**Background**

A company that equips foundries with finishing cells needs a six-axis industrial robot arm with a milling head. Castings are now trimmed by hand, in dust and noise. The arm will ride on a linear track between worktables and mill the castings. With the head removed it will carry them. The company plans 400 cells a year, with one arm in each.

**Goals**

- Reach 2,700 mm from the vertical axis to the wrist centre.
- Carry 300 kg, centred 240 mm ahead of the tool flange and 270 mm beside its axis.
- Turn a full circle about the vertical axis, because tables stand on all sides.
- Move every axis at 90 °/s or more with the full load.
- Return to a taught point within ±0.1 mm.
- Mill with at least 7 kW and 20,000 rpm, using the foundries' HSK-E40 tool holders.
- Bring power, cooling water and air to the head, and an extraction hose to the arm. The hood is the buyer's.
- Price aim: EUR 90,000 with head and hoses, without the control cabinet.

**Constraints**

- The track carries at most 1,750 kg, payload excluded.
- The mounting must fit a carriage deck of 1,000 × 1,300 mm. The deck has six M20 threads: two columns 860 mm apart, with rows at 0, 335 and 1,105 mm.
- Tools fit an ISO 9409-1-160-6-M10 flange.
- Supply is 400 V three-phase, and wiring follows IEC 60204-1.
- Abrasive dust and coolant spray call for IP65.
- If control fails, mechanical stops must halt each of the three main axes at full speed, reach and load.
- A fork truck sets the robot down.
- Fitters step onto the deck at one corner, so the edge there must be plain to eye and foot.

---

**What 300 kg at full reach asks of each joint**

The payload weighs 2,943 N. Its centre lies √(480² + 270²) = 551 mm from the wrist centre, because the flange is 240 mm ahead of that centre.

| Axis | Holding torque at worst | Motor × ratio × 0.84 | Reducer peak |
|---|---|---|---|
| A2 | 13,900 Nm, estimated; 6,300 after balancing | 6,610 Nm | 17,500 Nm |
| A3 | 2,943 × 1.75 m = 5,150; 6,400 with arm and wrist, estimated | 6,470 Nm | 12,000 Nm |
| A4, A5 | 2,943 × 0.551 = 1,620; about 1,650 with the wrist | 1,980 and 2,130 Nm | 3,000 Nm |
| A6 | 2,943 × 0.27 = 795 Nm | 1,360 Nm | 1,900 Nm |

A1 carries no weight torque. It has 5,850 Nm rated and 12,000 Nm peak for acceleration.

**Where the reach, motors and balance go**

1. **Links.** The shoulder lies 350 mm ahead of A1, the link arm is 1,155 mm long, and the wrist centre is 1,200 mm along and 41 mm below the elbow. A2 stops 5 degrees short of level, so the reach is 350 + 1,155 × sin 85° + √(1,200² + 41²) = 2,701 mm. A link arm of 1,150 mm would fall 4 mm short of the target.

2. **The A3 motor sits at the elbow.** A parallelogram driven from the column would take 33 kg of motor off the link. It goes flat before half a turn, though, and A3 has 275 degrees of travel for working on both sides of the track.

3. **The wrist motors sit behind the elbow.** Placed at the wrist, three motors of 11 kg would add 33 × 9.81 × 1.51 m = 490 Nm to A3, which has 70 Nm to spare. Three shafts, 30 mm thick and 853 mm long, carry their power forward. With pinned ends such a shaft whirls at about 5,000 rpm, and the motors reach 4,360. A 25 mm shaft would whirl at about 4,200.

4. **A gas-loaded cylinder balances A2.** Without it the motor would need 13,900 / (246 × 0.84) = 67 Nm, and it gives 32. The cylinder has a 63 mm bore and a 40 mm rod, so 208 bar pulls 38.7 kN. At a lever of 196 mm with the link lowered, that is 7,600 Nm. A steel spring with the same rise in force would store about 18 kJ and need some 90 kg of steel, which the track would have to carry.

**Six joints from few bought units**

5. **Reducers.** All six are two-stage cycloidal units with preloaded main bearings, so only A5 needs another joint bearing, on the far side of the wrist. Hobbed spur gears drive the wrist units. Their play is divided by the reducer: on A4, 0.125 mm at a radius of 63.8 mm, through 61:1, moves a point 480 mm off the axis by 0.015 mm. Ground teeth would therefore buy little.

6. **Motors.** The price aim decides for one 5.5 kW motor on A1 to A3 and one 2.5 kW motor on A4 to A6. The A4 and A5 reducers also share one case size. Ratios of 148 to 246 turn the motors at 3,810 to 4,360 rpm at top axis speed, under their limit of 4,500.

7. **Wrist.** The A5 and A6 shafts run one inside the other through the hollow A4 reducer. Mitre gears turn the drive to A5. A6 continues through a spur pair in the swivel head.

**Castings: iron where force enters, aluminium for the forearm**

8. Base, column, link arm, wrist neck and swivel head are ductile iron. The arm and wrist housing are A356, because iron is 2.6 times as dense and A3 has no torque for it. At 400 a year, patterns and cores pay for themselves, and hollow castings give gear rooms and cable ways that a weldment would need many seams to form.

9. The base stands on eight M24 bolts and two pins, on a 30 mm steel carriage plate. Two fork ways run through it. An orange end bar and corner edge, both 25 mm high or more, mark the edge where fitters step up.

**A full circle, and still a hard stop**

10. A1 turns ±185 degrees, so a fixed stop would block it. A sliding stop in the base moves 68 mm each way before it meets a buffer.

11. One-shot steel crush buffers stop the main axes. A1 gets 220 kN × 40 mm = 8.8 kJ for an estimated 8.4, A2 7.5 for 7.1, and A3 4.4 for 4.1. Polyurethane would rebound and need more stroke. The price is that a buffer must be replaced after a full hit. If a failed control leaves the A1 motor driving, its rated torque alone adds 5,850 × 0.04 / 0.26 = 900 J, and only 400 J are spare. All three axes therefore need buffers with more stroke, worked out for the full push of the final motors, and room for the longer overrun. A3 also needs more buffer force and a link nose to bear it, as its present motor, with 90 Nm peak through 241:1 at a lever of 197 mm, can push with 90 × 241 × 0.84 / 0.197 = 92 kN against the buffer's 110.

**Thirteen lines through an 80 mm tube**

12. Lines looped round the outside of the base would sweep the stop and the connector box over 370 degrees. They therefore rise through the hollow A1 reducer, whose motor stands beside the axis. A corrugated conduit hardly twists, so the lines pass singly. Their squared diameters add up to 2,229 of the bore's 6,400 mm², or 35 %. Over about 1.03 m of free length, 185 degrees makes 180 °/m, and the leads are bought for 360.

13. Above A1, a 50 mm conduit takes the motor leads of A3 to A6 through the link arm. Tool lines run outside it in a 70 mm hose. A retractor with a 250 mm stroke takes up slack at the wrist. The 62 mm extraction hose lies in a trough that leads it to the rear of the column.

**Milling head**

14. A bought water-cooled spindle, 8 kW at 24,000 rpm for HSK-E40, sits in a case of aluminium plates. Plates suit 400 a year without tooling. An adapter joins the case to the ISO flange and holds the hose support.

**Making**

- Large housings and the three cable boxes: sand cast, then milled or turned.
- Shafts, pins, sleeves, tool flange and adapter: turned. Gear teeth are hobbed and hardened.
- Brackets, guards, lids and hose boom: laser cut, bent where needed, coated.
- Carriage plate and its edges: plasma cut, drilled, painted.
- Spindle case: sawn flat bar, milled or drilled.
- Bought: motors, reducers, bearings, mitre gears, seals, buffers, accumulators, spindle, retractor, connectors.

**Assembly and service**

1. Fit cable tube and centre gear to the A1 reducer, the column above and the base below. Set this on the carriage plate.
2. Add the link arm with the A2 reducer, then the arm with the A3 reducer.
3. Build the wrist on a bench, couple its three shafts and slide all of it into the arm.
4. Fit swivel head, motors and counterbalance.
5. Fit boxes, head and hoses. Lay the A1 lines untwisted at mid-range before clamping them.
6. Fill with oil and zero each axis with its gauge cartridge.

Motors come off from outside, but each takes its axis's brake with it, so the arm must be propped first. The A1 lines are wearing parts, to be inspected and greased at each service.

**Check against the brief**

| Target | Verdict |
|---|---|
| Reach 2,700 mm | Met: 2,701 mm at the end of A2's travel |
| 300 kg at 240/270 mm | To be tested; A4 to A6 hold it with 20 % or more to spare, but A3 has 1 % and A2 5 %, too little on estimated weights, so both sums must be redone with weighed parts and the stronger motors |
| Full circle | Met: 370 degrees |
| 90 °/s with full load | Missed in stretched-out lifts, which the controller slows to the motors' peak power; otherwise 101 to 175 °/s. At 90 °/s such a lift takes 6,400 × 1.57 / 0.84 = 12 kW, so A2 and A3 need stronger motors, with amplifiers and leads to suit, at more weight and cost |
| ±0.1 mm | To be tested |
| 7 kW, 20,000 rpm, HSK-E40 | Met: 8 kW, 24,000 rpm |
| Power, water, air, extraction | Met on the robot; the extraction hose ends free behind the column, and the cell must lead it on from there |
| 1,750 kg | Met: 1,480 kg, estimated |
| Deck and threads | Met: plate 950 × 1,240 mm; two of the M20 screw heads have no play beside the corner edge, which must be cut back there |
| ISO flange, 400 V | Met: six M10 on 160 mm round a 100 mm centring recess; motors and spindle for 400 V |
| IEC 60204-1 | To be tested; main motors draw 25 A, their leads bear at least 30 A |
| IP65 | To be tested |
| Stops | Missed if a motor still drives, as 5 to 7 % spare energy is too little; to be tested with the new buffers |
| Fork truck | Missed for the usual 100 mm forks: between the ways' leaning walls a 40 mm thick fork can be only about 96 mm wide, so they must be widened; balance to be tested |
| Visible edge | Met: orange, at least 25 mm high |
| EUR 90,000 | Not costed; served by shared motors and reducer cases, and unground wheel teeth |

Weak spots still open: with A6 turned so that the hose holder stands over the arm, the two can collide, so the cell's control must bar those poses, and you have yet to tell me whether your work can spare them. Some hose bends are tighter than three diameters; those loops must be widened to the hose makers' least radius. I don't accept the A3 buffer lugs as they are: cast aluminium stretches little before it breaks, though ribs tie them to the housing. If one broke, A3 would run on, so the lugs must be steel, bolted to the arm, with that joint worked out for the stronger buffer's force.

The model that follows still has the weaker motors, the small buffers, the aluminium lugs, the narrow fork ways, the uncut corner edge and the tight hose loops. I can't release it for building until new buffers and lugs have stood a full hit. Your lifting speed also waits for the stronger motors.

design.py (build123d, millimetres) builds the pieces and their assembly, and ends with product, the parts list, where each made piece names the folder of its shop programs. Its other words: bodies: what moves as one, the first standing still; joins: how the copies of a body hold; joints: a tree, each at 0 in the pose drawn; stops: copies that meet at the end of a range; loops: pins that close a linkage; couples: gears, screws, belts and cables; followers: pushed along until they touch; cables: drawn only; order: each copy with the way it comes from, and how far; show: about six seconds of the product at work; stands: false if it is held, hung or bolted down; mounted: what a wall, door or bench holds; pushed: stays until it is moved on; yearly: how many are made in a year; spec: the ratings, loads, sizes and flows of such a product; drives: what moves each axis; tools: tool points with their payload. Part 1 of 6:

FILE: design.py
"""Six-axis industrial robot arm, 2,700 mm reach, foundry version, with hose package and milling head."""
import math
from collections import defaultdict, namedtuple
from functools import cache

from build123d import *


# Axes
SHOULDER = (350, 675)  # A2 from A1 and from the base face
LINK = 1155
FOREARM, DROP = 1200, 41  # wrist centre from A3
HAND = 240  # tool face from the wrist centre
POSE = {"A1": -63, "A2": -39, "A3": 44, "A4": -14, "A5": -5, "A6": 14}  # from link upright and arm level
LIMITS = {"A1": (-185, 185), "A2": (-50, 85), "A3": (-210, 65), "A4": (-350, 350), "A5": (-122.5, 122.5), "A6": (-350, 350)}

# Shop practice
DRAFT, STOCK = 2, 3  # degrees; machining stock on castings
SHRINK, PRESS, SEAT, SLIP, PILOT = 0.03, 0.02, 0.01, 0.04, 0.05  # on the diameter: motor sleeve, hub or eye, bearing (k5), sliding fit, large spigot (H7/h6)
THINNING, SHIM = 0.012, 1  # of each bought gear's tooth, in modules; the shim behind each mitre gear is chosen at fitting for 0.06 of backlash
HOB_THINNING = 0.05  # of each hobbed tooth: 0.1 module of backlash takes up the centres' scatter and the distortion of hardening
CORD, SQUEEZED, CRUSH = 2, 1.6, 2.7  # O-rings: cord, depth of a flat seat, chamfer of a corner seat and width of a groove
LEAD, EDGE, RAMP = 0.5, 1, (1, 4)  # lead-in chamfer; chamfer round large plates; rise and length of the ramp that a seal slides over
SHEET, BEND, MAST, MAST_BEND = 4, 5, 8, 16  # brackets and hose mast: thickness, inside radius
PITCH = {3: 0.5, 4: 0.7, 5: 0.8, 6: 1, 8: 1.25, 10: 1.5, 12: 1.75, 16: 2, 18: 1.5, 20: 2.5, 22: 1.5, 23: 1, 24: 3, 32: 1.5, 40: 1.5, 50: 1.5}
CLEAR = {3: 3.4, 4: 4.5, 5: 5.5, 6: 6.6, 8: 9, 10: 11, 12: 13.5, 16: 17.5, 20: 22, 24: 25}
HEAD = {3: 5.5, 4: 7, 5: 8.5, 6: 10, 8: 13, 10: 16, 12: 18, 16: 24, 20: 30}  # ISO 4762
Key = namedtuple("Key", "width height depth length")
KEYS = {15: Key(5, 5, 3, 14), 16: Key(5, 5, 3, 20), 17: Key(5, 5, 3, 22), 19: Key(6, 6, 3.5, 28), 30: Key(8, 5, 3.1, 18), 32: Key(10, 8, 5, 45),
        40: Key(8, 5, 3.1, 14), 45: Key(8, 5, 3.1, 12)}  # DIN 6885, by shaft
SQUARE_KEYS = (15, 16, 17, 30, 40, 45)  # form B, which bears over its whole length in the short hubs
CLIPS = {15: (14.3, 1), 16: (15.2, 1), 17: (16.2, 1), 20: (19, 1.2), 30: (28.6, 1.5), 45: (42.5, 1.75), 90: (86.5, 3)}  # DIN 471: groove, thickness
BORE_CLIP = (42.5, 1.75)  # DIN 472 for a bore of 40
SHIMS = {15: 21, 30: 42, 40: 50}  # DIN 988: outside, by shaft
BEARINGS = {"6002": (15, 32, 9), "3203": (17, 40, 17.5), "6304": (20, 52, 15), "61904": (20, 37, 9), "6006": (30, 55, 13), "6008": (40, 68, 15), "61908": (40, 62, 12),
            "61809": (45, 58, 7), "61912": (60, 85, 13), "61818": (90, 115, 13), "SL045008": (40, 68, 38), "SL045010": (50, 80, 40)}
DOWEL, DOWEL_LENGTH = 8, 16  # ISO 2338

# Cycloidal reducers. Depths count from the output face; bolts and taps are (count, circle, thread).
# inputs: the rear and the front bearing of an input shaft that runs in the carrier, and how deep the front one lies.
Reducer = namedtuple("Reducer", "name flange body output bore length rim bolts taps posts dowel pins cranks module teeth kg peak inputs", defaults=[None])
R1 = Reducer("A1 reducer", 480, 400, 360, 100, 150, (45, 125), (18, 440, 16), (18, 310, 16), None, 120, 52, 126, 2, (70, 56), 105, 12000)
R2 = Reducer("A2 reducer", 395, 345, 306, 44, 150, (20, 60), (24, 370, 12), None, (107, 20), 130, 52, 90, 1.5, (21, 99), 88, 17500)
R3 = Reducer("A3 reducer", 325, 284, 250, 36, 120, (28, 53), (20, 304, 12), (15, 205, 16), None, 80, 48, 72, 1.5, (16, 80), 47, 12000)
RW = Reducer("Wrist reducer", 236, 190, 168, 54, 80, (30, 50), (24, 214, 10), (12, 146, 10), None, 62, 60, 48, 1, (48, 48), 14, 3000, ("61809", "61809", 5))
R5 = RW._replace(name="A5 reducer", bore=50, taps=None, posts=(60, 10), pins=44, teeth=(34, 62), inputs=("6006", "6006", 0))
R6 = Reducer("A6 reducer", 204, 166, 148, 33, 64, (22, 38), (16, 186, 8), (12, 124, 8), None, 42, 40, 42, 1, (28, 56), 9, 1900, ("6304", "61904", 5))
REDUCER_MOUTH = 5  # the case and its seal stand back from the output face by this at least
DOWEL_ANGLE, POST_SPREAD = 28, 18

# Servomotors with IEC flanges
Plug = namedtuple("Plug", "thread length lead")
MAIN_PLUG, POWER_PLUG, RESOLVER_PLUG = Plug(40, 75, 20), Plug(23, 50, 12), Plug(23, 50, 8)  # for leads of 4 x 10 and 4 x 1.5 mm2, each with a brake pair
Motor = namedtuple("Motor", "name side length pilot circle screw ears shaft reach kg torque plug")
MAIN = Motor("Main motor", 192, 320, 180, 215, 12, 10, 32, 58, 33, 32, MAIN_PLUG)
SMALL = Motor("Wrist motor", 126, 236, 110, 130, 8, 9, 19, 40, 11, 11, POWER_PLUG)
SPIGOT, SOCKET_GAP = 3.5, 13
MOTOR_RECESS, MOTOR_SEAMS = SPIGOT + SQUEEZED, (0.13, 0.8, 0.94)  # seams of the end shield, the brake and the resolver cap, along the length
INPUT_SLEEVE, INPUT_SEAL = 45, (45, 62, 8)

# Carriage plate and base; the track under the plate is left out
PLATE, PLATE_X, PLATE_Y, PLATE_CORNER = 30, (-430, 520), (-810, 430), 20
PLATE_BOLTS = [(x, y) for x in (-385, 475) for y in (-720, -385, 385)]  # M20 into the carriage
BAR_X, BAR_BLOCK, BAR_Y, BAR = (-360, 190), (-231, 81), -790, (40, 25, 80)  # thickness, height, height of the block
BAR_SEAM, BAR_FIELD = (5, 1.5), (BAR_BLOCK[1] - BAR_BLOCK[0]) / 3  # the block has three fields, with a screw in each
BAR_SCREWS, BAR_BLOCK_SCREWS = (-300, 140), tuple(BAR_BLOCK[0] + (k + 0.5) * BAR_FIELD for k in range(3))
CORNER_ENDS, CORNER_SIDE = (235, -330), 30  # the raised edge round the front right corner: where its legs end, and the side leg's width
CORNER_SCREWS = [(280, BAR_Y)] + [(PLATE_X[1] - CORNER_SIDE / 2, y) for y in (-760, -370)]
FOOT, FOOT_CORNER, FOOT_HEIGHT = 830, 190, 30
FOOT_BOLTS = [(i * a, j * b) for a, b in ((372, 180), (180, 372)) for i in (-1, 1) for j in (-1, 1)]
FOOT_PINS, FOOT_PIN = [(0, -380), (0, 380)], 20
DIAMOND_FIT = 0.02  # a diamond pin's head is this much under its hole (f7)
A1_FACE, DECK = 235, 200
BASE_CONE = [(0, 20), (345, 20), (222, 195, 30), (198, 205, 10), (196, A1_FACE + 4 + STOCK), (0, A1_FACE + 4 + STOCK)]
BASE_ROOM = [(0, -STOCK), (322, -STOCK), (320, 28, 20), (196, DECK - STOCK, 12), (80, DECK - STOCK), (78, 250), (0, 250)]
HOOD, HOOD_REACH = [(190, 22), (332, 22), (240, 208, 35), (85, 208, 22)], 290
HOOD_ROOM = [(216, -STOCK), (316, -STOCK), (284, 92, 12), (172, 92, 6)]
FORK_WAY = [(162, 105, 16), (276, 105, 12), (232, 193, 16), (113, 193, 10)]
TOWER_X, TOWER_WIDTH, TOWER_TOP = (-368, -284), 250, 345
SLIDER, SLIDER_HEIGHT, SLIDER_TRAVEL, SLIDER_X, SLIDER_PLAY = 180, 70, 68, (-344, -305), 0.3  # the trailing stop's guide bar
SLIDER_DEPTH, SLIDER_NECK, FINGER, FINGER_TIP = SLIDER_HEIGHT + SLIDER_PLAY, 48, 40, -244
HORN_X, HORN_Y, PAD_X = (-303, -257), (110, 208), -282  # a horn at each end of the tower carries a crush buffer in the finger's way
LUG, LUG_WIDTH, POST_TIP, POST_WIDTH, SCALLOP = 20, 108, 272, 41, (235, 42)  # the post stands in a scallop of the A1 ring: radius, across
STOP_COVER, GREASE_NIPPLE = 8, (sum(SLIDER_X) / 2, 30)
TOWER_SCREWS, TOWER_PINS = [(-356, -105), (-356, 0), (-356, 105), (PAD_X, -192), (PAD_X, 192)], [(-356, -80), (-356, 80)]
BASE_BOX, BASE_WAY = (-388, 118), 140  # face and height of the connector box, and the width of the cables' way behind it
BASE_ENTRIES = [(0, 29, 33), (-41, -3, 23), (-29, -35, 16), (0, -42, 16), (29, -35, 16), (41, -3, 23)]  # through the box's floor, each with the room that it needs
CABLE_GUARD, CABLE_GUARD_WIDTH, CABLE_GUARD_SCREWS = [(-274, 100), (-104, 100), (-104, DECK - SHEET), (-70, DECK - SHEET)], BASE_WAY - 8, [(-82, -45), (-82, 45)]
COOLANT_PORTS, AIR_PORT, COOLANT_FACE, WEEP = [(-336, 110), (-336, 150)], (-336, 150), 134, 10  # the spindle's water on one side of the tower, air on the other; the hollow's drain
DRAIN, DRAIN_WAY, DRAIN_PORT = (10, 1), 8, 90  # taper plug; the way out of the A1 reducer's carrier
TUBE, TUBE_BORE, TUBE_MOUTH, TUBE_FLANGE, TUBE_SCREWS = 90, 80, 3, (140, 8), (4, 122, 6)  # both mouths are rounded for the leads
A1_WINDING = (130, 490)  # between these heights the lines lie along A1; their twist spreads beyond, from hold to hold
CENTRE_GEAR, A1_MODULE, A1_TEETH = (368, 413), 3, (18, 92)
TUBE_SEAL, GEAR_ROOF = (90, 110, 12), 424

# End stops of A1 to A3, met 1 degree past the controller's limits. At full speed and reach with the rated load, A1 brings 8.4 kJ, A2 7.1 and A3 4.1,
# the fall over the stroke included. A steel buffer takes that once, by crushing at an even force, and is then renewed
Buffer = namedtuple("Buffer", "d height thread stud stroke kn")
PAD, BUFFER, ELBOW_BUFFER = Buffer(40, 60, 10, 16, 40, 220), Buffer(50, 45, 10, 20, 30, 250), Buffer(40, 60, 10, 20, 40, 110)
PAD_SEAT = SLIDER_TRAVEL + FINGER / 2 + PAD.height
Stop = namedtuple("Stop", "centre radius angles nose level pad buffer")  # angles: where the link's round nose meets each buffer, and the way it moves
A2_STOP = Stop(SHOULDER, 220, ((88.5, -1), (225.5, 1)), 57, -175, 44, BUFFER)
A3_STOP = Stop((0, 0), 197, ((-24, 1), (59, -1)), 29, -192, 32, ELBOW_BUFFER)
A2_RIBS = [([(-29, -12, 6), (-28, 4, 14), (-85, 48, 9)], 15), ([(-25, -14, 11), (1, -110, 9)], -28)]  # behind each A2 lug and under its buffer: outline, top from the buffer's axis
A3_RIBS = [([(-4, -4, 17), (-46, -62, 8)], -26)]  # likewise under each A3 buffer, from its lug to the A3 housing

# Zeroing: a cartridge on one link of each axis feels a notch in the other. Its pin is drawn sprung back.
ZERO_POSE = {"A1": 90, "A2": -30, "A3": 0, "A4": 0, "A5": 0, "A6": 0}
GAUGE_FOOT, GAUGE_HEIGHT = (32, 16, 8), 32
GAUGE_PIN, GAUGE_PINS = (4, 12), [(-10, 0), (10, 0)]  # a round and a diamond pin locate each holder, and an M6 between them holds it down
GAUGE_REACH, GAUGE_GAP, NOTCH = 12, 3, (8, 1.5)  # from the cartridge's seat, and from its holder, to the other link
A1_NOTCH, A2_NOTCH, A2_GAUGE, A5_NOTCH = 290, 196, (20, -140), 128
GAUGE_BRIDGES = {"A4": (76, 22), "A6": (65, 0)}  # reach, drop

# Rotating column. Rows: place, from, to, near side, far side, fullness.
COLUMN_FOOT, A1_MOTOR_SEAT = A1_FACE + R1.rim[1], 480
A1_MOTOR = (0, A1_MODULE * sum(A1_TEETH) / 2)
COLUMN_ROWS = [(-455, 572, 690, -105, 18, 0.7), (-350, 492, 690, -122, 20, 0.8), (-240, 415, 692, -140, 20, 0.8), (-120, 385, 706, -150, 20, 0.8),
               (0, 380, 742, -150, 20, 0.8), (120, 384, 812, -135, 20, 0.8), (235, 402, 846, -97, 20, 0.8), (345, 442, 850, -90, 20, 0.8), (450, 500, 820, -80, 18, 0.8)]
COLUMN_ROOM = [(-360, 530, 672, -100, 5, 0.7), (-240, 462, 676, -124, 5, 0.8), (-120, 478, 690, -135, 5, 0.8), (0, 482, 725, -135, 5, 0.7), (130, 466, 795, -114, 5, 0.7),
               (235, 438, 826, -80, 5, 0.7), (270, 440, 830, -76, 5, 0.7)]
A2_FACE, A2_BACK, A2_MOTOR_SEAT, A2_HOUSING = -160, 45, 62, 424
A2_SEAT = A2_FACE + R2.rim[1]
PIVOT, PIVOT_FACE, PIVOT_DEPTH, BALANCE_Y = (-440, 630), -205, 80, -255
PIVOT_REACH = PIVOT_FACE - BALANCE_Y + BEARINGS["SL045010"][2] / 2
COLUMN_BOX, COLUMN_PADS = (-330, 612), 30
COLUMN_HOSE, COLUMN_HOSE_FACE = [(-385, 546), (-335, 546)], -132
MAST_SCREWS = [(116, 705), (116, 765)]
ANCHORS = {"A1": ((-180, 500), 20), "A2": ((112, 612), 50), "tool": ((-176, 666), -30)}  # clips for the lines from A1: screw, slope of the line
ANCHOR_SCREWS = [at for at, _ in ANCHORS.values()]
A1_OIL, A2_OIL = (-45, 405), [(350, 530), (350, 820)]

# Link arm
LINK_PARTING, HUB, LINK_HEAD = -285, 400, 332
LINK_ROWS = [(-70, -165, 165, -292, -235, 0.8), (40, -192, 192, -326, -208, 0.9), (160, -188, 188, -344, -204, 1), (300, -163, 163, -350, -208, 1),
             (450, -143, 143, -351, -214, 1), (600, -130, 130, -351, -220, 1), (750, -125, 125, -350, -224, 1), (890, -131, 131, -349, -226, 1),
             (1010, -147, 147, -348, -226, 1), (1090, -161, 161, -347, -226, 1)]
LINK_ROOM = [(50, -122, 172, -310, -222, 0.8), (160, -150, 171, -328, -219, 0.9), (300, -149, 149, -335, -222, 1), (450, -129, 129, -337, -228, 1), (600, -116, 116, -337, -234, 1),
             (750, -111, 111, -336, -238, 1), (890, -117, 117, -334, -240, 1), (1010, -132, 132, -333, -241, 1), (1065, -141, 141, -332, -241, 1)]
LINK_MOUTHS = [((8, -270), 130, 76, 20, 150), ((0, -293), 104, 66, 990, 1060)]  # centre, width, depth, from, to
LINK_LUG, LINK_HEEL = (0, LINK + LINK_HEAD / 2 - 4), (0, -176)  # with the ear: three tooling holes
DISH, DISH_RADIUS, DISH_FLOOR = (-15, -95), 175, -210
EAR, EAR_D, EAR_FACE, EAR_SLOT, EAR_DEPTH = (-205, 20), 120, -325, 52, 115
EAR_GAP = [(-140, -70, 20), (-138, 45, 50), (-215, 215, 20), (-330, 215, 20), (-330, -70, 20)]
PIN_FLANGE, PIN_SCREWS = (78, 6), (4, 60, 8)
A3_FACE, RECESS, RECESS_FLOOR = -220, 246, -250
A3_NOSE_FACE, HUB_CLAMP, ELBOW_CLAMP = -174, (-227, (8, 15)), (0, LINK - 45)  # the conduit's holders lie in line with the mouths
GUARD_FACE, GUARD_SPAN = -362, (285, 1025)
GUARD_SCREWS = [(x, z) for x in (-60, 70) for z in (400, 910)]
GUARD = [(-302, -30), (-280, 0), (102, 0), (130, -10)]
SUPPLY_CLAMPS, SUCTION_CLAMPS = [(-200, 315), (-200, 995)], [(10, 315), (10, 995)]

# Arm
ARM_REAR, ARM_FRONT, ARM_NOSE, ARM_BORE, A3_MOTOR_SEAT, A3_HOUSING, A3_WALL = -190, 750, 240, 198, 140, 332, -84
A3_SEAT = A3_FACE + R3.rim[1]
ARM_ROWS = [(ARM_REAR - STOCK, -178, 148, -136, 136, 0.9), (-40, -178, 158, -138, 136, 0.8), (100, -169, 146, -137, 134, 0.6), (230, -159, 118, -130, 128, 0.35),
            (360, -153, 95, -122, 122, 0.12), (490, -153, 80, -117, 117, 0), (620, -157, 76, -117, 117, 0), (ARM_FRONT + STOCK, -161, 79, -120, 120, 0)]
ARM_ROOM = [(-166, -162, 132, -120, 118, 0.9), (-40, -164, 142, -122, 116, 0.8), (100, -155, 130, -122, 116, 0.6), (230, -146, 104, -116, 114, 0.35),
            (360, -140, 82, -109, 109, 0.12), (490, -141, 67, -104, 104, 0), (600, -142, 62, -103, 103, 0), (700, -136, 54, -95, 95, 0)]
A3_SEAL, A3_SEAL_SUNK, A3_SEAL_BOSS, TRAY_TILT = (32, 47, 7), 4, (70, 6), 10
ARM_PADS, PAD_SCREWS = [(-150, 175), (210, 160), (560, 160 - 350 * math.tan(math.radians(TRAY_TILT)))], (-30, 30)
ARM_BOX, ARM_BOX_FACE = (330, -38), 140

# Wrist, from its centre
A4_FACE, A5_FACE, A6_FACE = -245, 66, 223
HOUSING_REAR, HOUSING_SPIGOT, HOUSING_WALL, CHAMBER = ARM_FRONT - FOREARM - 4, 230, 21, 196
PINION_BOSS, PINION_BOSS_END, PINION_WAY, PINION_BEARING = 64, -392, 46, "6304"
SPUR_MODULE, GEAR_WIDTH = 1.25, 14
SPUR_TEETH = {"A4": (29, 102), "A5": (33, 95), "A6": (34, 90)}  # each pinion passes the wheels behind its own
SHAFT_ANGLES = {"A4": 90, "A5": 217, "A6": -35}  # drive shafts about A4
WHEELS = {"A4": -343, "A5": -362, "A6": -389}  # rear face of each wheel's teeth
Hub = namedtuple("Hub", "bore d length")
HUBS, SIDE_HUB = {"A4": Hub(45, None, GEAR_WIDTH), "A5": Hub(30, 46, 22), "A6": Hub(16, 32, 26)}, Hub(17, 30, 25)
HUB_ENDS = {axis: WHEELS[axis] + GEAR_WIDTH - hub.length for axis, hub in HUBS.items()}
PINION_END, SPACER, COUPLING = -495, 28, (30, 70)
PINION_SEAT = SPACER + 2 * BEARINGS[PINION_BEARING][2]
DRIVE_SHAFT = FOREARM + PINION_END - ARM_REAR - SMALL.reach - 2
RETAINER, RETAINER_SCREWS, END_CAP = (170, 3), (3, 100, 6), (28, 7)
PINION_SEAL, SUPPORT_SEAL, SUPPORT_WALL = (28, 40, 7), (60, 72, 8), -45
CARRIER_BORE, CARRIER_GROOVE = 44, 4  # a seal carrier touches the bearings' outer rings only
A6_BEARING, A6_BOSS = -418, (50, -404)  # the A6 shaft's rear bearing stands beside its wheel, in a boss of the housing
NECK_FLANGE, NECK_COLLAR, BARREL, NECK_BEARING = 190, -225, 148, -85
NECK_CAP, NECK_CAP_AT = (85, 10), 59  # the cap shuts the hole through which the mitre gears are pressed on
NEEDLES, NEEDLES_AT, REAR_NEEDLES, REAR_NEEDLES_AT = (25, 32, 16), -56, (20, 26, 16), -122  # drawn cups in the A5 shaft; the A6 shaft is their inner track
NECK_SEAL, NECK_SEAL_AT, SHAFT_SEAL, SHAFT_SEAL_AT = (45, 65, 8), -227, (20, 26, 4), -126  # outside and inside the A5 shaft: they part the spur stage's oil from the neck's
HOUSING_SEAM, FLANGE_GROOVE, SEAM = -338, (3, 6), (1.5, 0.5)  # a seam's width and depth
NECK_ROWS = [(-232, -61, 61, -61, 61, 0), (-165, -55, 55, -58, 58, 0.2), (-95, -49, 49, -59, 59, 0.5), (-25, -52, 52, -61, 61, 0.7)]
A5_BUFFER = (-166, 53)
Mitre = namedtuple("Mitre", "teeth face back hub bore key")
MITRE_MODULE, BIG_MITRE, SMALL_MITRE, MITRE_RECESS = 2.5, Mitre(32, 12, 65, 44, 30, 13), Mitre(20, 12, 38, 28, 15, 10), 40
HOLLOW_MITRE, HOLLOW_SEAT = Mitre(32, 12, 84, 52, 40, 11), 24  # on the A5 shaft: its press seat and key lie behind the needles
MITRE_SEAT = 18
SIDE_MODULE, SIDE_TEETH = 2, (71, 49)
CROSS = SIDE_MODULE * sum(SIDE_TEETH) / 2  # second cross shaft from A5
CHEEK, GEAR_FLOOR, GEAR_FACE, OVAL_COVER = 70, -100, -133, 8
OVAL, OVAL_WALL = [(0, 0, 89), (CROSS, 0, 67)], 14
SLEEVE, SLEEVE_LENGTH, SLEEVE_FLANGE, SLEEVE_SCREWS = 60, 56, (84, 6), (4, 72, 5)
SLEEVE_BEARINGS, SLEEVE_GROOVE, SIDE_GEAR = (-2, 33.5), 14, -27
CAP_FLANGE = 8
TOOL_FLANGE, TOOL_PILOT, TOOL_SCREWS, TOOL_PIN = 200, 100, (6, 160, 10), 10  # ISO 9409-1-160-6-M10

# Counterbalance, from its rear pivot
BORE, ROD, ROD_THREAD, ROD_LENGTH, PISTON = 63, 40, 24, 382, 32
ROD_COLLAR, RELIEF, VENT = 32, (19.5, 6), 10
TUBE_SPAN, CYLINDER, CYLINDER_SCREWS = (70, 390), 95, (8, 80, 8)  # the piston stays 5 clear of the manifold when the A2 buffer is fully crushed
MANIFOLD, MANIFOLD_AT, MANIFOLD_TURN, GUIDE = (270, 100, 40), TUBE_SPAN[1] - 3, -14, 30
MANIFOLD_REBATE = (16, 10)  # room for the link arm when it crushes its rear buffer
ACCUMULATOR, ACCUMULATOR_OFFSET, GALLERY, GAUGE_PORT = (128, 190), 114, 17, 80
REAR_EYE, ROD_EYE = (136, 70), (96, 44, 95)  # outside, thickness, neck
ROD_SEAL, PISTON_SEAL, WIPER = (40, 50, 8), (53, 63, 8), (40, 50, 7)
GUIDE_SPIGOT, GUIDE_NOSE, ROD_SEAL_AT, RUN_OUT = (52, 18), (60, 50), 20, (64, 15)
OIL_PORT, PORT_FACE, BONDED_SEALS, BONDED = (12, 1.5), (24, 1), {12: 18, 18: 26}, 1.5  # DIN 3852-1 ports; outside and thickness of their bonded seals

# Boxes and board
BOX, BOX_WALL, LID = (220, 150, 80), 6, 4
GASKET, LID_GAP, LID_SPACER = 3, 2, 10  # foam, squeezed by a third
EARTH_STUDS, EARTH_LUG, EARTH_FACE, WASHER = [(78, 0), (-78, 0)], 1.5, (22, 0.5), 1.2
EARTH_POSTS, EARTH_POST = [(84, -40), (-84, 40)], (20, 23)  # cast in the two boxes that the base's studs don't reach
Strip = namedtuple("Strip", "poles width height across")  # poles: the pitch of each
TERMINALS = {"Terminal strip": Strip(8 * [7.62] + 4 * [10.16] + 4 * [7.62], 28, 30, 14), "Signal strip": Strip(40 * [3.5], 16, 16, -20)}
TERMINAL_SCREWS = [(-76, 0), (76, 0)]
BOX_FEET = [(x, y) for x in (-54, 54) for y in (-42, 42)]
LID_SCREWS = [(x, y) for x in (-100, 100) for y in (-65, 65)]
GLANDS, END_GLANDS, GLAND_HEIGHT = (-66, -22, 22, 66), (-45, -15, 15, 45), 44
CONDUIT, MAIN_GLAND = 50, 32  # the harness conduit begins at the resolver box and is 42 inside: the leads of A3 to A6 fill half of it
HARNESS = [(MAIN_PLUG.lead, (10, 0)), *((POWER_PLUG.lead, at) for at in ((-7, 12), (-14, 0), (-7, -12))), (6, (10, -15))]  # A3 to A6 and earth, each with its place in a multiple gland
BOARD, BOARD_HOLES, STANDOFF = (140, 90, 1.6), [(x, y) for x in (-64, 64) for y in (-39, 39)], 8
BOARD_SOCKETS, BOARD_SUPPLY = [(19 * k - 47.5, -32) for k in (4, 5, 0, 1, 2, 3)], (-53, 30)
PANEL_SOCKETS = {"Tool socket": ((30, -36), 30), "Data socket": ((-30, -36), 30)}  # place, hole
MOTOR_SOCKET, MOTOR_SOCKET_AT, MOTOR_SOCKET_HOLE = (140, 43), (0, 32), (112, 35)  # bulkhead housing of size 24 B
MOTOR_SOCKET_SCREWS = [(x, y) for x in (-65, 65) for y in (-16, 16)]

# Hose package
SUPPLY_HOSE, SUCTION_HOSE, HEAD_HOSE = 70, 62, 54
TOOL_BUNDLE, TOOL_SPREAD = (12, 6, 10, 10, 10), 11  # spindle, valves, water feed and return, air; the radius on which they lie
LEAD_CLIP, TOOL_CLIP, CLIP_BAND = MAIN_PLUG.lead, 36, (20, 2, 3)  # DIN 3016: bores; the band's width, its doubled foot, and its wall with the lining
MAST_RISE, MAST_LEAN = 164, 3  # the boom rises toward the rear
BOOM, BOOM_TROUGH, SUCTION_TIP = 780, (150, 30), 1230  # between the boom's two clamps; its width and height
HOLDER_TURN, HOOK = 40, 20  # the holder's support leans about A6, so that the holder swings past the arm; its thickness
HOOK_STEM, HOOK_SEAT, HOOK_SCREWS = (6, 54), 93, (17, 43)  # along from the tool face, heights from A6
HOOK_SPAN, HOOK_RISE, HOOK_WINDOW = (-24, 170), (155, 310), ((-2, 140), (168, 288))
HOLDER_AT, HOLDER_CHEEK, HOLDER_SCREWS = 30, (10, 22), [(0, -11), (56, -11)]  # from the support's top
HOLDER_BALL, HOLDER_HEIGHT, HOLDER_SLEEVE, HOLDER_SWING = 120, 63, (84, 110), (30, 18)  # the ball's sleeve stands swung aside and down
BRANCH_RING, BRANCH_SPAN, BRANCH_HEIGHT, BRANCH_GRIP = 152, (58, 98), 77, 18
Branch = namedtuple("Branch", "d outlet inlet turn tilt")  # outlet: its place in the ring; inlet: the spindle's fitting, across and from its axis
BRANCHES = [Branch(46, (-18, 38), (34, 18), 0, 35), Branch(50, (0, -38), (34, 18), -100, 35), Branch(34, (30, 32), (24, 26), 165, 0),
            Branch(8, (-45, -6), (12, 33), 62, 0), Branch(8, (45, -6), (12, 33), 98, 0)]  # power, air, sensors, water feed and return
TRAY_AT, TRAY = (45, 275), (-260, 740, 220, 8)  # rear, front, width, thickness
TRAY_STEP = 50  # from a bracket's foot screws to its top screws
RETRACTOR, RETRACTOR_HEIGHT, RETRACTOR_AT, RETRACTOR_RINGS = (136, 440), 125, 315, (25, 205, 400)
RETRACTOR_STROKE, RETRACTOR_TAIL = 250, 90  # the collar's sleeve ends the stroke before the spring is solid; the hose's end behind the tube
RETRACTOR_SCREWS = [(x, y) for x in RETRACTOR_RINGS[::2] for y in (-92, 92)]
VALVES, VALVES_AT = (190, 110, 80), -10

# Milling head, from the tool face
ADAPTER, ADAPTER_SCREWS, BACK_PLATE, SIDE_PLATE, DECK_PLATE = 55, (6, 125, 10), 20, 12, 20
CASE_LENGTH, CASE_WIDTH, CASE_HEIGHT, CASE_DROP = 180, 200, 250, 10
SPINDLE, SPINDLE_AT, SPINDLE_TOP, SPINDLE_FITTING, SPINDLE_SCREWS = 110, 92, 290, 32, (6, 130, 8)


# ---------------------------------------------------------------- places and sketches
def polar(radius, angle, centre=(0, 0)):
    return centre[0] + radius * math.cos(math.radians(angle)), centre[1] + radius * math.sin(math.radians(angle))


def ring(pattern, centre=(0, 0), phase=0.5):
    """Points of a bolt circle (count, circle, ...), the first one phase of a step from the first axis."""
    count, circle = pattern[:2]
    return [polar(circle / 2, 360 * (k + phase) / count, centre) for k in range(count)]


def shifted(points, by):
    return [(a + by[0], b + by[1]) for a, b in points]


def middle(points):
    return [sum(values) / len(points) for values in zip(*points)]


def spot(way, level, at=(0, 0)):
    """A place on the face that looks along way; at holds the other two coordinates."""
    axis, origin, normal = "XYZ".index(way[1]), list(at), [0, 0, 0]
    origin.insert(axis, level)
    normal[axis] = 1 if way[0] == "+" else -1
    return Plane(origin, x_dir=(0, 1, 0) if axis == 0 else (1, 0, 0), z_dir=normal).location


def spots(way, level, points=((0, 0),)):
    return [spot(way, level, at) for at in points]


def lean(height):
    return abs(height) * math.tan(math.radians(DRAFT))


def outline(points):
    """A face through (x, y) or (x, y, corner radius)."""
    face = Face(Wire.make_polygon([p[:2] for p in points]))
    for x, y, radius in (p for p in points if len(p) == 3):
        face = face.fillet_2d(radius, [face.vertices().sort_by_distance((x, y, 0))[0]])
    return face if face.normal_at().Z > 0 else -face


def tangents(circles):
    """For each circle (x, y, r), anticlockwise: the angles at which a belt round them all arrives and leaves."""
    leave = [math.degrees(math.atan2(b[1] - a[1], b[0] - a[0]) - math.acos((a[2] - b[2]) / math.dist(a[:2], b[:2])))
             for a, b in zip(circles, circles[1:] + circles[:1])]
    return [(leave[k - 1], leave[k - 1] + (leave[k] - leave[k - 1]) % 360) for k in range(len(circles))]


def belt(circles):
    """The face inside a belt round the circles."""
    arcs = [[polar(c[2], t, c) for t in (a, (a + b) / 2, b)] for c, (a, b) in zip(circles, tangents(circles))]
    lines = [Edge.make_line(arcs[k - 1][2], arc[0]) for k, arc in enumerate(arcs)]
    return Face(Wire([edge for line, arc in zip(lines, arcs) for edge in (line, Edge.make_three_point_arc(*arc))]))


def oblong(length, width, radius, centre=(0, 0)):
    """The corner circles of a rounded rectangle."""
    return [(centre[0] + i * (length / 2 - radius), centre[1] + j * (width / 2 - radius), radius) for i, j in ((1, 1), (-1, 1), (-1, -1), (1, -1))]


def grown(circles, by):
    return [(x, y, r + by) for x, y, r in circles]


def handed(circles, way):
    """Mirrored about x if way is -1."""
    return [(x, way * y, r) for x, y, r in circles[::way]]


def section(along, parting, place, low, high, near, far, full):
    """A casting's section: round at fullness 0, nearly square at 1, drafted both ways from the parting."""
    middle, half, edges = (low + high) / 2, (high - low) / 2, []
    side, corner = 0.414 + 0.5 * full, 0.776 + 0.224 * full
    quarter = [(1, 0), (1, side), (corner, corner), (side, 1), (0, 1)]
    for hand, crown, way in ((1, near, 1), (-1, near, -1), (-1, far, 1), (1, far, -1)):
        rise = crown - parting
        poles = [(middle + hand * u * (half - lean(v * rise)), parting + v * rise) for u, v in quarter[::way]]
        edges.append(Edge.make_bezier(*[(place, y, w) if along == "X" else (w, y, place) for w, y in poles]))
    return Face(Wire(edges))


def gear_outline(module, teeth, cone=False, thinning=THINNING):
    """Involute teeth, 20 degrees, one on +X. With cone: a mitre gear's teeth, seen from its apex in the plane of its pitch circle."""
    stretch = math.sqrt(2) if cone else 1
    pitch, backlash = module * teeth / 2 * stretch, thinning * module
    base = pitch * math.cos(math.radians(20))

    def involute(radius):
        angle = math.acos(min(base / radius, 1))
        return math.tan(angle) - angle

    def point(height, tooth, hand):
        half = (math.pi * module - 2 * backlash) / (4 * pitch) + involute(pitch) - involute(pitch + height)
        radius = module * teeth / 2 * math.tan(math.pi / 4 + math.atan(height / pitch)) if cone else pitch + height
        return polar(radius, 360 * tooth / teeth + hand * math.degrees(half) * stretch)

    edges, heights = [], (-1.25 * module, 0, module)
    for k in range(teeth):
        rising, falling = [point(h, k, -1) for h in heights], [point(h, k, 1) for h in heights[::-1]]
        edges += [Edge.make_three_point_arc(*rising), Edge.make_line(rising[2], falling[0]),
                  Edge.make_three_point_arc(*falling), Edge.make_line(falling[2], point(heights[0], k + 1, -1))]
    return Face(Wire(edges))


def meshing(teeth, mate, toward, mate_turn=0):
    """How far a gear is turned to mesh with a mate from which it lies in the direction toward."""
    return (toward + 180 + (mate * (toward - mate_turn) - 180) / teeth) % (360 / teeth)


def stepped(steps, start, inside=False):
    """The line (r, z) of steps (diameter, end), with a lead-in at every edge but those of narrow grooves."""
    line, sign, starts = [], -1 if inside else 1, [start] + [end for _, end in steps]
    for k, (d, end) in enumerate(steps):
        for other, z, way in ((k - 1, starts[k], 1), (k + 1, end, -1)):
            free = not 0 <= other < len(steps)
            edge = free or (sign * (d - steps[other][0]) > 3 * LEAD and starts[other + 1] - starts[other] > 3.5)
            line += [(d / 2 - sign * LEAD, z), (d / 2, z + way * LEAD)][::way] if edge else [(d / 2, z)]
    return line


# ---------------------------------------------------------------- features, for use inside BuildPart
def spun(points, at=Location(), mode=Mode.ADD):
    """A profile (r, z) revolved about the z of at."""
    revolve(at * (Plane.XZ * outline(points)), Axis(at), mode=mode)


def raised(face, at, height, taper=0, mode=Mode.ADD):
    extrude(at * face, height, dir=Plane(at).z_dir, taper=taper, mode=mode)


def rounds(places, d, low, high, mode=Mode.ADD):
    add([at * Pos(0, 0, low) * Solid.make_cylinder(d / 2, high - low) for at in places], mode=mode)


def hoop(bore, d, low, high):
    spun([(bore / 2, low), (d / 2, low), (d / 2, high), (bore / 2, high)])


def block(xs, ys, zs, mode=Mode.ADD):
    add(Solid.make_box(xs[1] - xs[0], ys[1] - ys[0], zs[1] - zs[0], Plane((xs[0], ys[0], zs[0]))), mode=mode)


def lofted(along, parting, rows, mode=Mode.ADD):
    loft([section(along, parting, *row) for row in rows], mode=mode)


def bosses(places, d, height, edge=2, stock=STOCK):
    """Drafted bosses that reach down by height from their faces, with stock on top."""
    profile = Plane.XZ * outline([(0, -height), (d / 2 + lean(height + stock), -height), (d / 2, stock, edge), (0, stock)])
    add([at * Solid.revolve(profile, 360, Axis.Z) for at in places])


def turned(start, outside, inside=()):
    """A turned body along z from start; outside and inside are steps (diameter, end)."""
    core = stepped(inside, start, True) if inside else [(0, start), (0, outside[-1][1])]
    spun(stepped(outside, start) + core[::-1])


def sunk(places, profile):
    tool = Solid.revolve(Plane.XZ * outline(profile), 360, Axis.Z)
    add([at * tool for at in places], mode=Mode.SUBTRACT)


def faced(places, d, stock=STOCK):
    """Takes the stock off a round face."""
    rounds(places, d, 0, stock + 1, Mode.SUBTRACT)


def bored(places, d, depth, lead=LEAD):
    mouth = [(d / 2 + lead, 0), (d / 2, -lead)] if lead else [(d / 2, 0)]
    sunk(places, [(0, 0), *mouth, (d / 2, -depth), (0, -depth)])


def drilled(places, d, depth):
    sunk(places, [(0, 0), (d / 2, 0), (d / 2, -depth), (0, -depth - 0.3 * d)])


def reamed(places, d, depth):
    sunk(places, [(0, 0), (d / 2, 0), (d / 2, -depth - 1), (0, -depth - 1 - 0.3 * d)])


def tapped(places, size, depth, pitch=None):
    pitch = pitch or PITCH[size]
    core, floor = (size - pitch) / 2, depth + 2 * pitch
    sunk(places, [(0, 0), (size / 2, 0), (size / 2, -depth), (core, -depth), (core, -floor), (0, -floor - 0.6 * core)])


def pocketed(places, circles, depth):
    for at in places:
        raised(belt(circles), at * Pos(0, 0, -depth), depth, mode=Mode.SUBTRACT)


def slot_outline(shaft):
    key = KEYS[shaft]
    straight = key.length if shaft in SQUARE_KEYS else key.length - key.width
    return [(0, way * straight / 2, key.width / 2) for way in (-1, 1)]


def key_outline(shaft):
    x, y = KEYS[shaft].width / 2, KEYS[shaft].length / 2
    return outline([(x, y), (-x, y), (-x, -y), (x, -y)]) if shaft in SQUARE_KEYS else belt(slot_outline(shaft))


def key_seat(shaft, middle):
    """Where a key lies, on the +X side of its shaft."""
    return spot("+X", shaft / 2 - KEYS[shaft].depth, (0, middle))


def key_slots(shaft, *middles):
    shoulder = 2.2
    pocketed(spots("+X", shaft / 2 + shoulder, [(0, z) for z in middles]), slot_outline(shaft), KEYS[shaft].depth + shoulder)


def keyway_top(shaft):
    return shaft / 2 + KEYS[shaft].height - KEYS[shaft].depth + 0.3


def keyway(shaft, low, high):
    block((0, keyway_top(shaft)), (-KEYS[shaft].width / 2, KEYS[shaft].width / 2), (low, high), Mode.SUBTRACT)


def fitted_key(shaft, middle):
    raised(key_outline(shaft), key_seat(shaft, middle), KEYS[shaft].height)


def key_pocket(shaft, middle, turn=0):
    """In a bought shaft; drawn without its round ends"""
    raised(key_outline(shaft), Rot(0, 0, turn) * key_seat(shaft, middle), KEYS[shaft].height, mode=Mode.SUBTRACT)


def hobbed(module, teeth, low, high):
    gaps = Face(Wire.make_circle(module * (teeth / 2 + 2)), [gear_outline(module, teeth, thinning=HOB_THINNING).outer_wire()])
    raised(gaps, Pos(0, 0, low), high - low, mode=Mode.SUBTRACT)


def clip_groove(shaft, seat, fit):
    """Steps for a shaft end with a circlip groove that ends at seat."""
    groove, thickness = CLIPS[shaft]
    return [(shaft + fit, seat - thickness - 0.1), (groove, seat)]


def clip_end(shaft, seat, end):
    """Steps for a shaft end with a circlip groove that begins at seat."""
    groove, thickness = CLIPS[shaft]
    return [(groove, seat + thickness + 0.1), (shaft - SLIP, end)]


def ring_groove(bore, fit, start):
    """Steps for the outside of a sleeve with an O-ring's groove that begins at start."""
    return [(bore - fit, start), (bore - 2 * SQUEEZED, start + CRUSH)]


def turns(path):
    """The heading of each leg of a path, and the angle of each bend."""
    headings = [math.degrees(math.atan2(b[1] - a[1], b[0] - a[0])) for a, b in zip(path, path[1:])]
    return headings, [(b - a + 180) % 360 - 180 for a, b in zip(headings, headings[1:])]


def folded(path, width, thickness=SHEET, radius=BEND):
    """Sheet bent along path (x, z); the metal lies left of it, and width is centred on y."""
    headings, bends = turns(path)
    under = [(*p, radius + thickness * (bend > 0)) for p, bend in zip(path[1:], bends)]
    over = [(*polar(thickness / math.cos(math.radians(bend / 2)), heading + bend / 2 + 90, p), radius + thickness * (bend < 0))
            for p, heading, bend in zip(path[1:], headings, bends)]
    ends = polar(thickness, headings[0] + 90, path[0]), polar(thickness, headings[-1] + 90, path[-1])
    raised(outline([path[0], *under, path[-1], ends[1], *over[::-1], ends[0]]), spot("-Y", width / 2), width)


# ---------------------------------------------------------------- where reducers and motors sit on their castings
def on(face, points, level=0):
    return [face * Pos(x, y, level) for x, y in points]


def under(face, points, level=0):
    return [at * Rot(180, 0, 0) for at in on(face, points, level)]


def dowels(r, count=1):
    return [polar(r.dowel, DOWEL_ANGLE + 120 * k) for k in range(count)]


def post_holes(r):
    return [polar(r.posts[0], post + k * POST_SPREAD) for post in (60, 180, 300) for k in (-1, 0, 1)]


def motor_seats(m, places):
    bored(places, m.pilot, MOTOR_RECESS)
    tapped([at for place in places for at in on(place, ring((4, m.circle)))], m.screw, 18)


def buffer_seats(stop):
    """On the lugs' drafted faces."""
    return [spot("-Y", stop.level, stop.centre) * Rot(0, 0, angle) * Pos(stop.radius, way * (stop.nose + stop.buffer.height)) * Rot(way * (90 - DRAFT), 0, 0) for angle, way in stop.angles]


def lug_places(stop):
    return [Rot(0, 0, angle) * Pos(stop.radius, way * (stop.nose + stop.buffer.height + stop.pad / 2)) for angle, way in stop.angles]


def buffer_lugs(stop):
    """Each is rounded off at its outer heel."""
    for at, (_, way) in zip(lug_places(stop), stop.angles):
        corners, heel = oblong(stop.buffer.d + 12, stop.pad, 6), 0 if way > 0 else 3
        corners[heel] = oblong(stop.buffer.d + 12, stop.pad, stop.pad - 20)[heel]
        raised(belt(grown(corners, lean(stop.level))), spot("-Y", 0, stop.centre) * at, stop.buffer.d / 2 - stop.level, DRAFT)


def buffer_ribs(stop, ribs):
    for at, (_, way) in zip(lug_places(stop), stop.angles):
        for circles, top in ribs:
            raised(belt(grown(handed(circles, way), lean(stop.level))), spot("-Y", 0, stop.centre) * at, top - stop.level, DRAFT)


def gauge_seat(axis):
    nose = 0 if axis in GAUGE_BRIDGES else GAUGE_REACH / 2
    pocketed([GAUGE_SEATS[axis] * Pos(nose / 2, 0, 4)], oblong(GAUGE_FOOT[0] + 12 + nose, GAUGE_FOOT[1] + 24, 11), 4)
    tapped([GAUGE_SEATS[axis]], 6, 10)
    reamed(on(GAUGE_SEATS[axis], GAUGE_PINS), GAUGE_PIN[0], GAUGE_PIN[1] / 2)


def cartridge_seat(axis):
    """Seen from the foot of its holder."""
    if axis in GAUGE_BRIDGES:
        reach, drop = GAUGE_BRIDGES[axis]
        return spot("+Z", GAUGE_REACH - drop, (reach, 0))
    return spot("-X", GAUGE_FOOT[0] / 2, (0, GAUGE_HEIGHT))


def notch(axis):
    """A drill's cone: the axis is at its zeroing angle where the pin goes in deepest."""
    drilled([NOTCHES[axis] * Pos(0, 0, 1)], NOTCH[0], NOTCH[1] + 1)


def clamp_screws(hose):
    return [(way * (hose / 2 + 22), 0) for way in (-1, 1)]


CENTRE = [(0, 0)]
SHAFTS = {axis: polar(SPUR_MODULE * sum(SPUR_TEETH[axis]) / 2, angle) for axis, angle in SHAFT_ANGLES.items()}
A1_OUTPUT = spot("-Z", A1_FACE)
A2_OUTPUT = spot("-Y", A2_FACE)
A3_OUTPUT = spot("-Y", A3_FACE, (0, LINK))
A4_OUTPUT = spot("+X", A4_FACE)
A5_OUTPUT = spot("-Y", A5_FACE)
A6_OUTPUT = spot("+X", A6_FACE)
A1_BUFFERS = [spot(way + "Y", sign * PAD_SEAT, (PAD_X, TOWER_TOP - SLIDER_NECK / 2)) for way, sign in (("-", 1), ("+", -1))]
A2_BUFFERS, A3_BUFFERS = buffer_seats(A2_STOP), buffer_seats(A3_STOP)
A5_BUFFERS = [spot(way + "Z", sign * A5_BUFFER[1], (A5_BUFFER[0], 0)) for way, sign in (("+", 1), ("-", -1))]
BASE_BOX_SEAT = spot("-X", BASE_BOX[0], (0, BASE_BOX[1]))
WATER_INLETS, AIR_INLET = spots("+Y", COOLANT_FACE, COOLANT_PORTS), spot("-Y", -COOLANT_FACE, AIR_PORT)
COLUMN_BOX_SEAT = spot("+Y", COLUMN_PADS, COLUMN_BOX)
ARM_BOX_SEAT = spot("+Y", ARM_BOX_FACE, ARM_BOX)
ARM_END = spot("+X", ARM_FRONT, (0, -DROP))
WRIST_MOTORS = shifted(SHAFTS.values(), (0, -DROP))
WRIST_BOLTS = ring(RW.bolts)
SHORT_BOLTS = [p for p in WRIST_BOLTS if any(math.dist(p, shaft) < PINION_BOSS / 2 for shaft in SHAFTS.values())]
LONG_BOLTS = [p for p in WRIST_BOLTS if p not in SHORT_BOLTS]
OVAL_SCREWS = [polar(OVAL[k][2] - OVAL_WALL / 2, way * a, OVAL[k]) for k, a in ((0, 150), (0, 85), (1, 88), (1, 30)) for way in (-1, 1)]
GAUGE_BACK, UPRIGHT = GAUGE_FOOT[0] / 2 + GAUGE_REACH, spot("-Y", GAUGE_FOOT[1] / 2)
GAUGE_SEATS = {"A1": spot("+Z", TOWER_TOP + STOP_COVER, (-A1_NOTCH - GAUGE_BACK, 0)),
               "A2": spot("-Y", A2_GAUGE[1], polar(A2_NOTCH + GAUGE_BACK, A2_GAUGE[0], SHOULDER)) * Rot(0, 0, A2_GAUGE[0] + 180),
               "A3": spot("-Z", GAUGE_HEIGHT - A3_STOP.radius, (0, A3_NOSE_FACE + GAUGE_BACK)) * Rot(0, 0, 90),
               "A4": spot("+Y", RW.flange / 2 - 1, (-313, 0)), "A5": spot("+Y", 56, (-A5_NOTCH - GAUGE_BACK, 0)), "A6": spot("+Y", TOOL_FLANGE / 2, (169, 0))}
FELT = {axis: seat * cartridge_seat(axis) * Pos(0, 0, -GAUGE_REACH) for axis, seat in GAUGE_SEATS.items()}
NOTCHES = {"A1": Rot(0, 0, -ZERO_POSE["A1"]) * FELT["A1"], "A2": Rot(0, -ZERO_POSE["A2"], 0) * Pos(-SHOULDER[0], 0, -SHOULDER[1]) * FELT["A2"],
           "A3": Pos(0, 0, LINK) * FELT["A3"], "A4": FELT["A4"], "A5": FELT["A5"], "A6": A6_OUTPUT.inverse() * FELT["A6"]}

OIL_PLUGS = {"column": [spot("+Y", A1_MOTOR[1] + 100, A1_OIL), *spots("+Y", A2_BACK, A2_OIL)], "arm": [spot("+Z", 165, (0, -106))],
             "housing": [spot("+Z", 115, (-360, 0))], "neck": [spot("+Z", 70), spot("-Z", -70)],
             "head": [spot("-Z", -99, (158, 0)), spot("+Z", 76, (62, -116)), spot("-Z", -76, (62, -116))]}
DRAINS = {"base": spot("+X", 198, (0, 220)), "housing": spot("-Z", -RW.flange / 2, (-360, 0))}
LINK_CLAMPS = [spot("-Y", *HUB_CLAMP), spot("-Y", RECESS_FLOOR, ELBOW_CLAMP)]


# ---------------------------------------------------------------- base
def plate_outline():
    return oblong(PLATE_X[1] - PLATE_X[0], PLATE_Y[1] - PLATE_Y[0], PLATE_CORNER, (sum(PLATE_X) / 2, sum(PLATE_Y) / 2))


def make_carriage_plate():
    with BuildPart() as plate:
        raised(belt(plate_outline()), Location(), PLATE)
        chamfer(plate.edges().group_by(Axis.Z)[-1], EDGE)
        tapped(spots("+Z", PLATE, FOOT_BOLTS), 24, PLATE + 6)
        tapped(spots("+Z", PLATE, [(x, BAR_Y) for x in BAR_SCREWS + BAR_BLOCK_SCREWS] + CORNER_SCREWS), 12, PLATE + 4)
        drilled(spots("+Z", PLATE, PLATE_BOLTS), CLEAR[20], PLATE + 1)
        reamed(spots("+Z", PLATE, FOOT_PINS), FOOT_PIN, 20)
    return plate.part


def make_end_bar():
    thickness, low, high = BAR
    with BuildPart() as bar:
        raised(outline([(BAR_X[0], 0), (BAR_X[1], 0), (BAR_X[1], low, 5), (BAR_BLOCK[1], low, 5), (BAR_BLOCK[1], high, 8),
                        (BAR_BLOCK[0], high, 8), (BAR_BLOCK[0], low, 5), (BAR_X[0], low, 5)]), Location(), thickness)
        drilled(spots("+Y", low, [(x, thickness / 2) for x in BAR_SCREWS]), CLEAR[12], low + 1)
        drilled(spots("+Y", high, [(x, thickness / 2) for x in BAR_BLOCK_SCREWS]), CLEAR[12], high + 1)
        pocketed(spots("+Z", thickness, [(BAR_BLOCK[0] + k * BAR_FIELD, 0) for k in (1, 2)]), [(0, y, BAR_SEAM[0] / 2) for y in (-3, high + 3)], BAR_SEAM[1])
    return bar.part


def make_corner_edge():
    """In line with the end bar, and as high."""
    (left, rear), right, front, inner = CORNER_ENDS, PLATE_X[1], PLATE_Y[0], PLATE_X[1] - CORNER_SIDE
    with BuildPart() as edge:
        raised(outline([(left, front, 3), (right, front, PLATE_CORNER), (right, rear, 3), (inner, rear, 3), (inner, front + BAR[0], 12), (left, front + BAR[0], 3)]), Location(), BAR[1])
        drilled(spots("+Z", BAR[1], CORNER_SCREWS), CLEAR[12], BAR[1] + 1)
    return edge.part


def horn_outline(way):
    return oblong(HORN_X[1] - HORN_X[0], HORN_Y[1] - HORN_Y[0], 8, (sum(HORN_X) / 2, way * sum(HORN_Y) / 2))


@cache
def base_body():
    half, short = FOOT / 2, FOOT / 2 - FOOT_CORNER
    corners = [(i * x, j * y, 120) for i, j in ((1, 1), (-1, 1), (-1, -1), (1, -1)) for x, y in [(half, short), (short, half)][::i * j]]
    tower = oblong(TOWER_X[1] - TOWER_X[0], TOWER_WIDTH, 10, (sum(TOWER_X) / 2, 0))
    web, pad = oblong(90, 130, 10, (TOWER_X[1] + 20, 0)), oblong(30, BOX[0] - 20, 8, (BASE_BOX[0] + 14, 0))
    with BuildPart() as body:
        raised(outline(corners), Pos(0, 0, -STOCK), FOOT_HEIGHT + STOCK, DRAFT)
        spun(BASE_CONE)
        for turn in (0, 180):
            raised(outline(HOOD), Rot(0, 0, turn) * spot("-Y", HOOD_REACH), 2 * HOOD_REACH)
        for top, height, spread in ((tower, TOWER_TOP + STOCK, lean(TOWER_TOP)), (web, DECK + 2, lean(DECK)), (pad, BASE_BOX[1] + 66, 4)):
            loft([Pos(0, 0, 20) * belt(grown(top, spread)), Pos(0, 0, height) * belt(top)])
        for way in (-1, 1):
            raised(belt(grown(horn_outline(way), lean(TOWER_TOP))), Pos(0, 0, 22), TOWER_TOP + STOCK - 22, DRAFT)
        bosses(spots("+Z", FOOT_HEIGHT + 2, FOOT_BOLTS), 54, 6)
    return body.part


@cache
def base_room():
    """The hollow under cone, hoods and tower, with the cables' way to the connector box."""
    with BuildPart() as room:
        spun(BASE_ROOM)
        for turn in (0, 180):
            raised(outline(HOOD_ROOM), Rot(0, 0, turn) * spot("-Y", HOOD_REACH - 14), 2 * HOOD_REACH - 28)
            raised(outline(FORK_WAY), Rot(0, 0, turn) * spot("-Y", HOOD_REACH + 5), 2 * HOOD_REACH + 10)
        raised(belt(oblong(TOWER_X[1] - TOWER_X[0] - 24, TOWER_WIDTH - 26, 10, (sum(TOWER_X) / 2, 0))), Pos(0, 0, -STOCK), TOWER_TOP - SLIDER_DEPTH - 10)
        raised(belt(oblong(180, BASE_WAY, 10, (BASE_BOX[0] + 110, 0))), Pos(0, 0, -STOCK), BASE_BOX[1] + 56)
        raised(belt(oblong(90, TOWER_WIDTH - 40, 10, (TOWER_X[1], 0))), Pos(0, 0, -STOCK), 96)
    return room.part


def make_base():
    feet, tower = spots("+Z", FOOT_HEIGHT + 2, FOOT_BOLTS), spots("+Z", TOWER_TOP)
    with BuildPart() as base:
        add(base_body())
        add(base_room(), mode=Mode.SUBTRACT)
        faced(spots("-Z", 0), FOOT + 120)
        faced(spots("-Z", DECK), R1.taps[1] + 36)
        reamed(spots("-Z", 0, FOOT_PINS), FOOT_PIN, FOOT_HEIGHT + 2)
        faced(spots("+Z", A1_FACE + 4), R1.body + 10)
        bored(spots("+Z", A1_FACE + 4), R1.output, 4)
        drilled(under(A1_OUTPUT, ring(R1.taps)), CLEAR[16], A1_FACE - DECK + 1)
        reamed(under(A1_OUTPUT, dowels(R1)), DOWEL, 9)
        faced(feet, 60)
        drilled(feet, CLEAR[24], FOOT_HEIGHT + 6)
        pocketed(spots("+Z", TOWER_TOP + STOCK), oblong(110, TOWER_WIDTH + 24, 12, (sum(TOWER_X) / 2, 0)), STOCK)
        for way in (-1, 1):
            pocketed(spots("+Z", TOWER_TOP + STOCK), grown(horn_outline(way), 4), STOCK)
        pocketed(tower, oblong(SLIDER_X[1] - SLIDER_X[0] + SLIDER_PLAY, 2 * HORN_Y[1] + 30, 11, (sum(SLIDER_X) / 2, 0)), SLIDER_DEPTH)
        pocketed(tower, oblong(HORN_X[1] - HORN_X[0] + 30, 2 * PAD_SEAT, 11, (sum(HORN_X) / 2, 0)), SLIDER_NECK)
        tapped(A1_BUFFERS, PAD.thread, PAD.stud + 3)
        tapped(spots("+Z", TOWER_TOP, TOWER_SCREWS), 8, 16)
        reamed(spots("+Z", TOWER_TOP, TOWER_PINS), DOWEL, 9)
        tapped(spots("-Z", DECK, CABLE_GUARD_SCREWS), 8, 15)
        drilled(spots("+Z", A1_FACE, [(DRAIN_PORT, 0)]), DRAIN_WAY, A1_FACE - DRAINS["base"].position.Z + 2)
        drilled([DRAINS["base"]], DRAIN_WAY, DRAINS["base"].position.X - DRAIN_PORT)
        tapped([DRAINS["base"]], DRAIN[0], 12, DRAIN[1])
        drilled(spots("-X", -FOOT / 2, [(0, WEEP / 2 + 3)]), WEEP, 50)
        tapped(WATER_INLETS + [AIR_INLET], 18, 26)
        pocketed([BASE_BOX_SEAT * Pos(0, 0, 6)], oblong(BOX[0] + 10, BOX[1] + 10, 12), 6)
        tapped(on(BASE_BOX_SEAT, BOX_FEET), 6, 14)
        tapped(on(BASE_BOX_SEAT, EARTH_STUDS), 8, 15)
        pocketed([BASE_BOX_SEAT], BASE_ENTRIES, 33)
    return base.part


def make_stop_slider():
    """The trailing stop that lets A1 pass half a turn each way: a long bar, greased in its groove, with a finger that the lug pushes."""
    reach, middle, step = FINGER_TIP - SLIDER_X[1], -SLIDER_PLAY - SLIDER_HEIGHT / 2, 30
    with BuildPart() as slider:
        block((SLIDER_X[0], FINGER_TIP), (-SLIDER / 2, SLIDER / 2), (-SLIDER_DEPTH, -SLIDER_PLAY))
        pocketed(spots("+X", FINGER_TIP, [(way * (FINGER / 2 + SLIDER / 4), middle) for way in (-1, 1)]), oblong(SLIDER / 2, SLIDER_HEIGHT + 24, 11), reach)
        pocketed(spots("+X", FINGER_TIP, [(0, 1 - SLIDER_NECK - step / 2)]), oblong(FINGER + 24, step, 11), reach)
    return slider.part


def make_stop_cover():
    """Keeps the slider in its groove and the dust off it; it is dowelled, as it carries the A1 gauge."""
    half = [(HORN_X[1] - 9, HORN_Y[1] - 8, 10), (HORN_X[0], HORN_Y[1] - 8, 10), (TOWER_X[0] + 8, TOWER_WIDTH / 2, 10)]
    with BuildPart() as cover:
        raised(belt(half + handed(half, -1)), Location(), STOP_COVER)
        reamed(spots("+Z", STOP_COVER, TOWER_PINS), DOWEL, STOP_COVER + 1)
        tapped(spots("+Z", STOP_COVER, [GREASE_NIPPLE]), 6, STOP_COVER + 2)
        drilled(spots("+Z", STOP_COVER, TOWER_SCREWS), CLEAR[8], STOP_COVER)
        tapped(on(GAUGE_SEATS["A1"], CENTRE, -TOWER_TOP), 6, STOP_COVER + 2)
        reamed(on(GAUGE_SEATS["A1"], GAUGE_PINS, -TOWER_TOP), GAUGE_PIN[0], STOP_COVER + 1)
    return cover.part


def lug_bolts():
    return [p for p in ring(R1.bolts) if p[0] > 0.48 * R1.bolts[1]]


def post_outline():
    return [(SCALLOP[0], 0, POST_WIDTH / 2), (POST_TIP - 3, 3 - POST_WIDTH / 2, 3), (POST_TIP - 3, POST_WIDTH / 2 - 3, 3)]


def make_stop_lug():
    """A foot under the A1 ring with a post that meets the trailing stop. The post's round heel bears in the ring's scallop, level with the finger."""
    inner, height = R1.body / 2 + 2, TOWER_TOP - 3 - (A1_FACE + R1.rim[0] - LUG)
    with BuildPart() as lug:
        block((inner, POST_TIP), (-LUG_WIDTH / 2, LUG_WIDTH / 2), (0, LUG))
        raised(belt(post_outline()), Location(), height)
        pocketed(spots("+Z", height), oblong(40, POST_WIDTH + 24, 11, (R1.flange / 2 + 2 - 20, 0)), height - LUG - SCALLOP[1] + 1)
        drilled(spots("+Z", LUG, lug_bolts()), CLEAR[16], LUG + 1)
    return lug.part


def make_cable_guard():
    """Floor and inner wall of the rear fork way, where the cables pass under it. It goes on after the A1 reducer's screws."""
    with BuildPart() as guard:
        folded(CABLE_GUARD, CABLE_GUARD_WIDTH)
        drilled(spots("+Z", DECK, CABLE_GUARD_SCREWS), CLEAR[8], SHEET)
    return guard.part


def gauge_holder(axis, foot, nose):
    """Cut from plate. nose: its outline from the front of the foot's underside round to the foot's top."""
    rear, flat = -GAUGE_FOOT[0] / 2, UPRIGHT.inverse()
    with BuildPart() as holder:
        raised(outline([(rear, 0), *nose, (rear, foot)]), Location(), GAUGE_FOOT[1])
        drilled(on(flat, CENTRE, foot), CLEAR[6], foot + 1)
        reamed(under(flat, GAUGE_PINS), GAUGE_PIN[0], foot + 1)
        tapped([flat * cartridge_seat(axis)], 8, GAUGE_REACH)
    return holder.part


def make_gauge_block():
    seat, front, top = GAUGE_FOOT[0] / 2, GAUGE_BACK - GAUGE_GAP, GAUGE_HEIGHT + 8
    return gauge_holder("A1", GAUGE_FOOT[2], [(front, 0), (front, top), (seat, top), (seat, GAUGE_FOOT[2], 2)])


def gauge_bridge(axis):
    """Reaches over a wrist reducer's flange."""
    (reach, drop), half, top = GAUGE_BRIDGES[axis], GAUGE_FOOT[0] / 2, GAUGE_REACH
    down = [(reach - 23, GAUGE_GAP, 2), (reach - 23, GAUGE_GAP - drop)] if drop else []
    back = [(reach - 12, top - drop, 2), (reach - 12, top)] if drop else []
    return gauge_holder(axis, top, [(half - 1, 0), (half - 1, GAUGE_GAP, 1), *down, (reach + 8, GAUGE_GAP - drop), (reach + 8, top - drop), *back])


def make_a4_gauge_bridge():
    return gauge_bridge("A4")
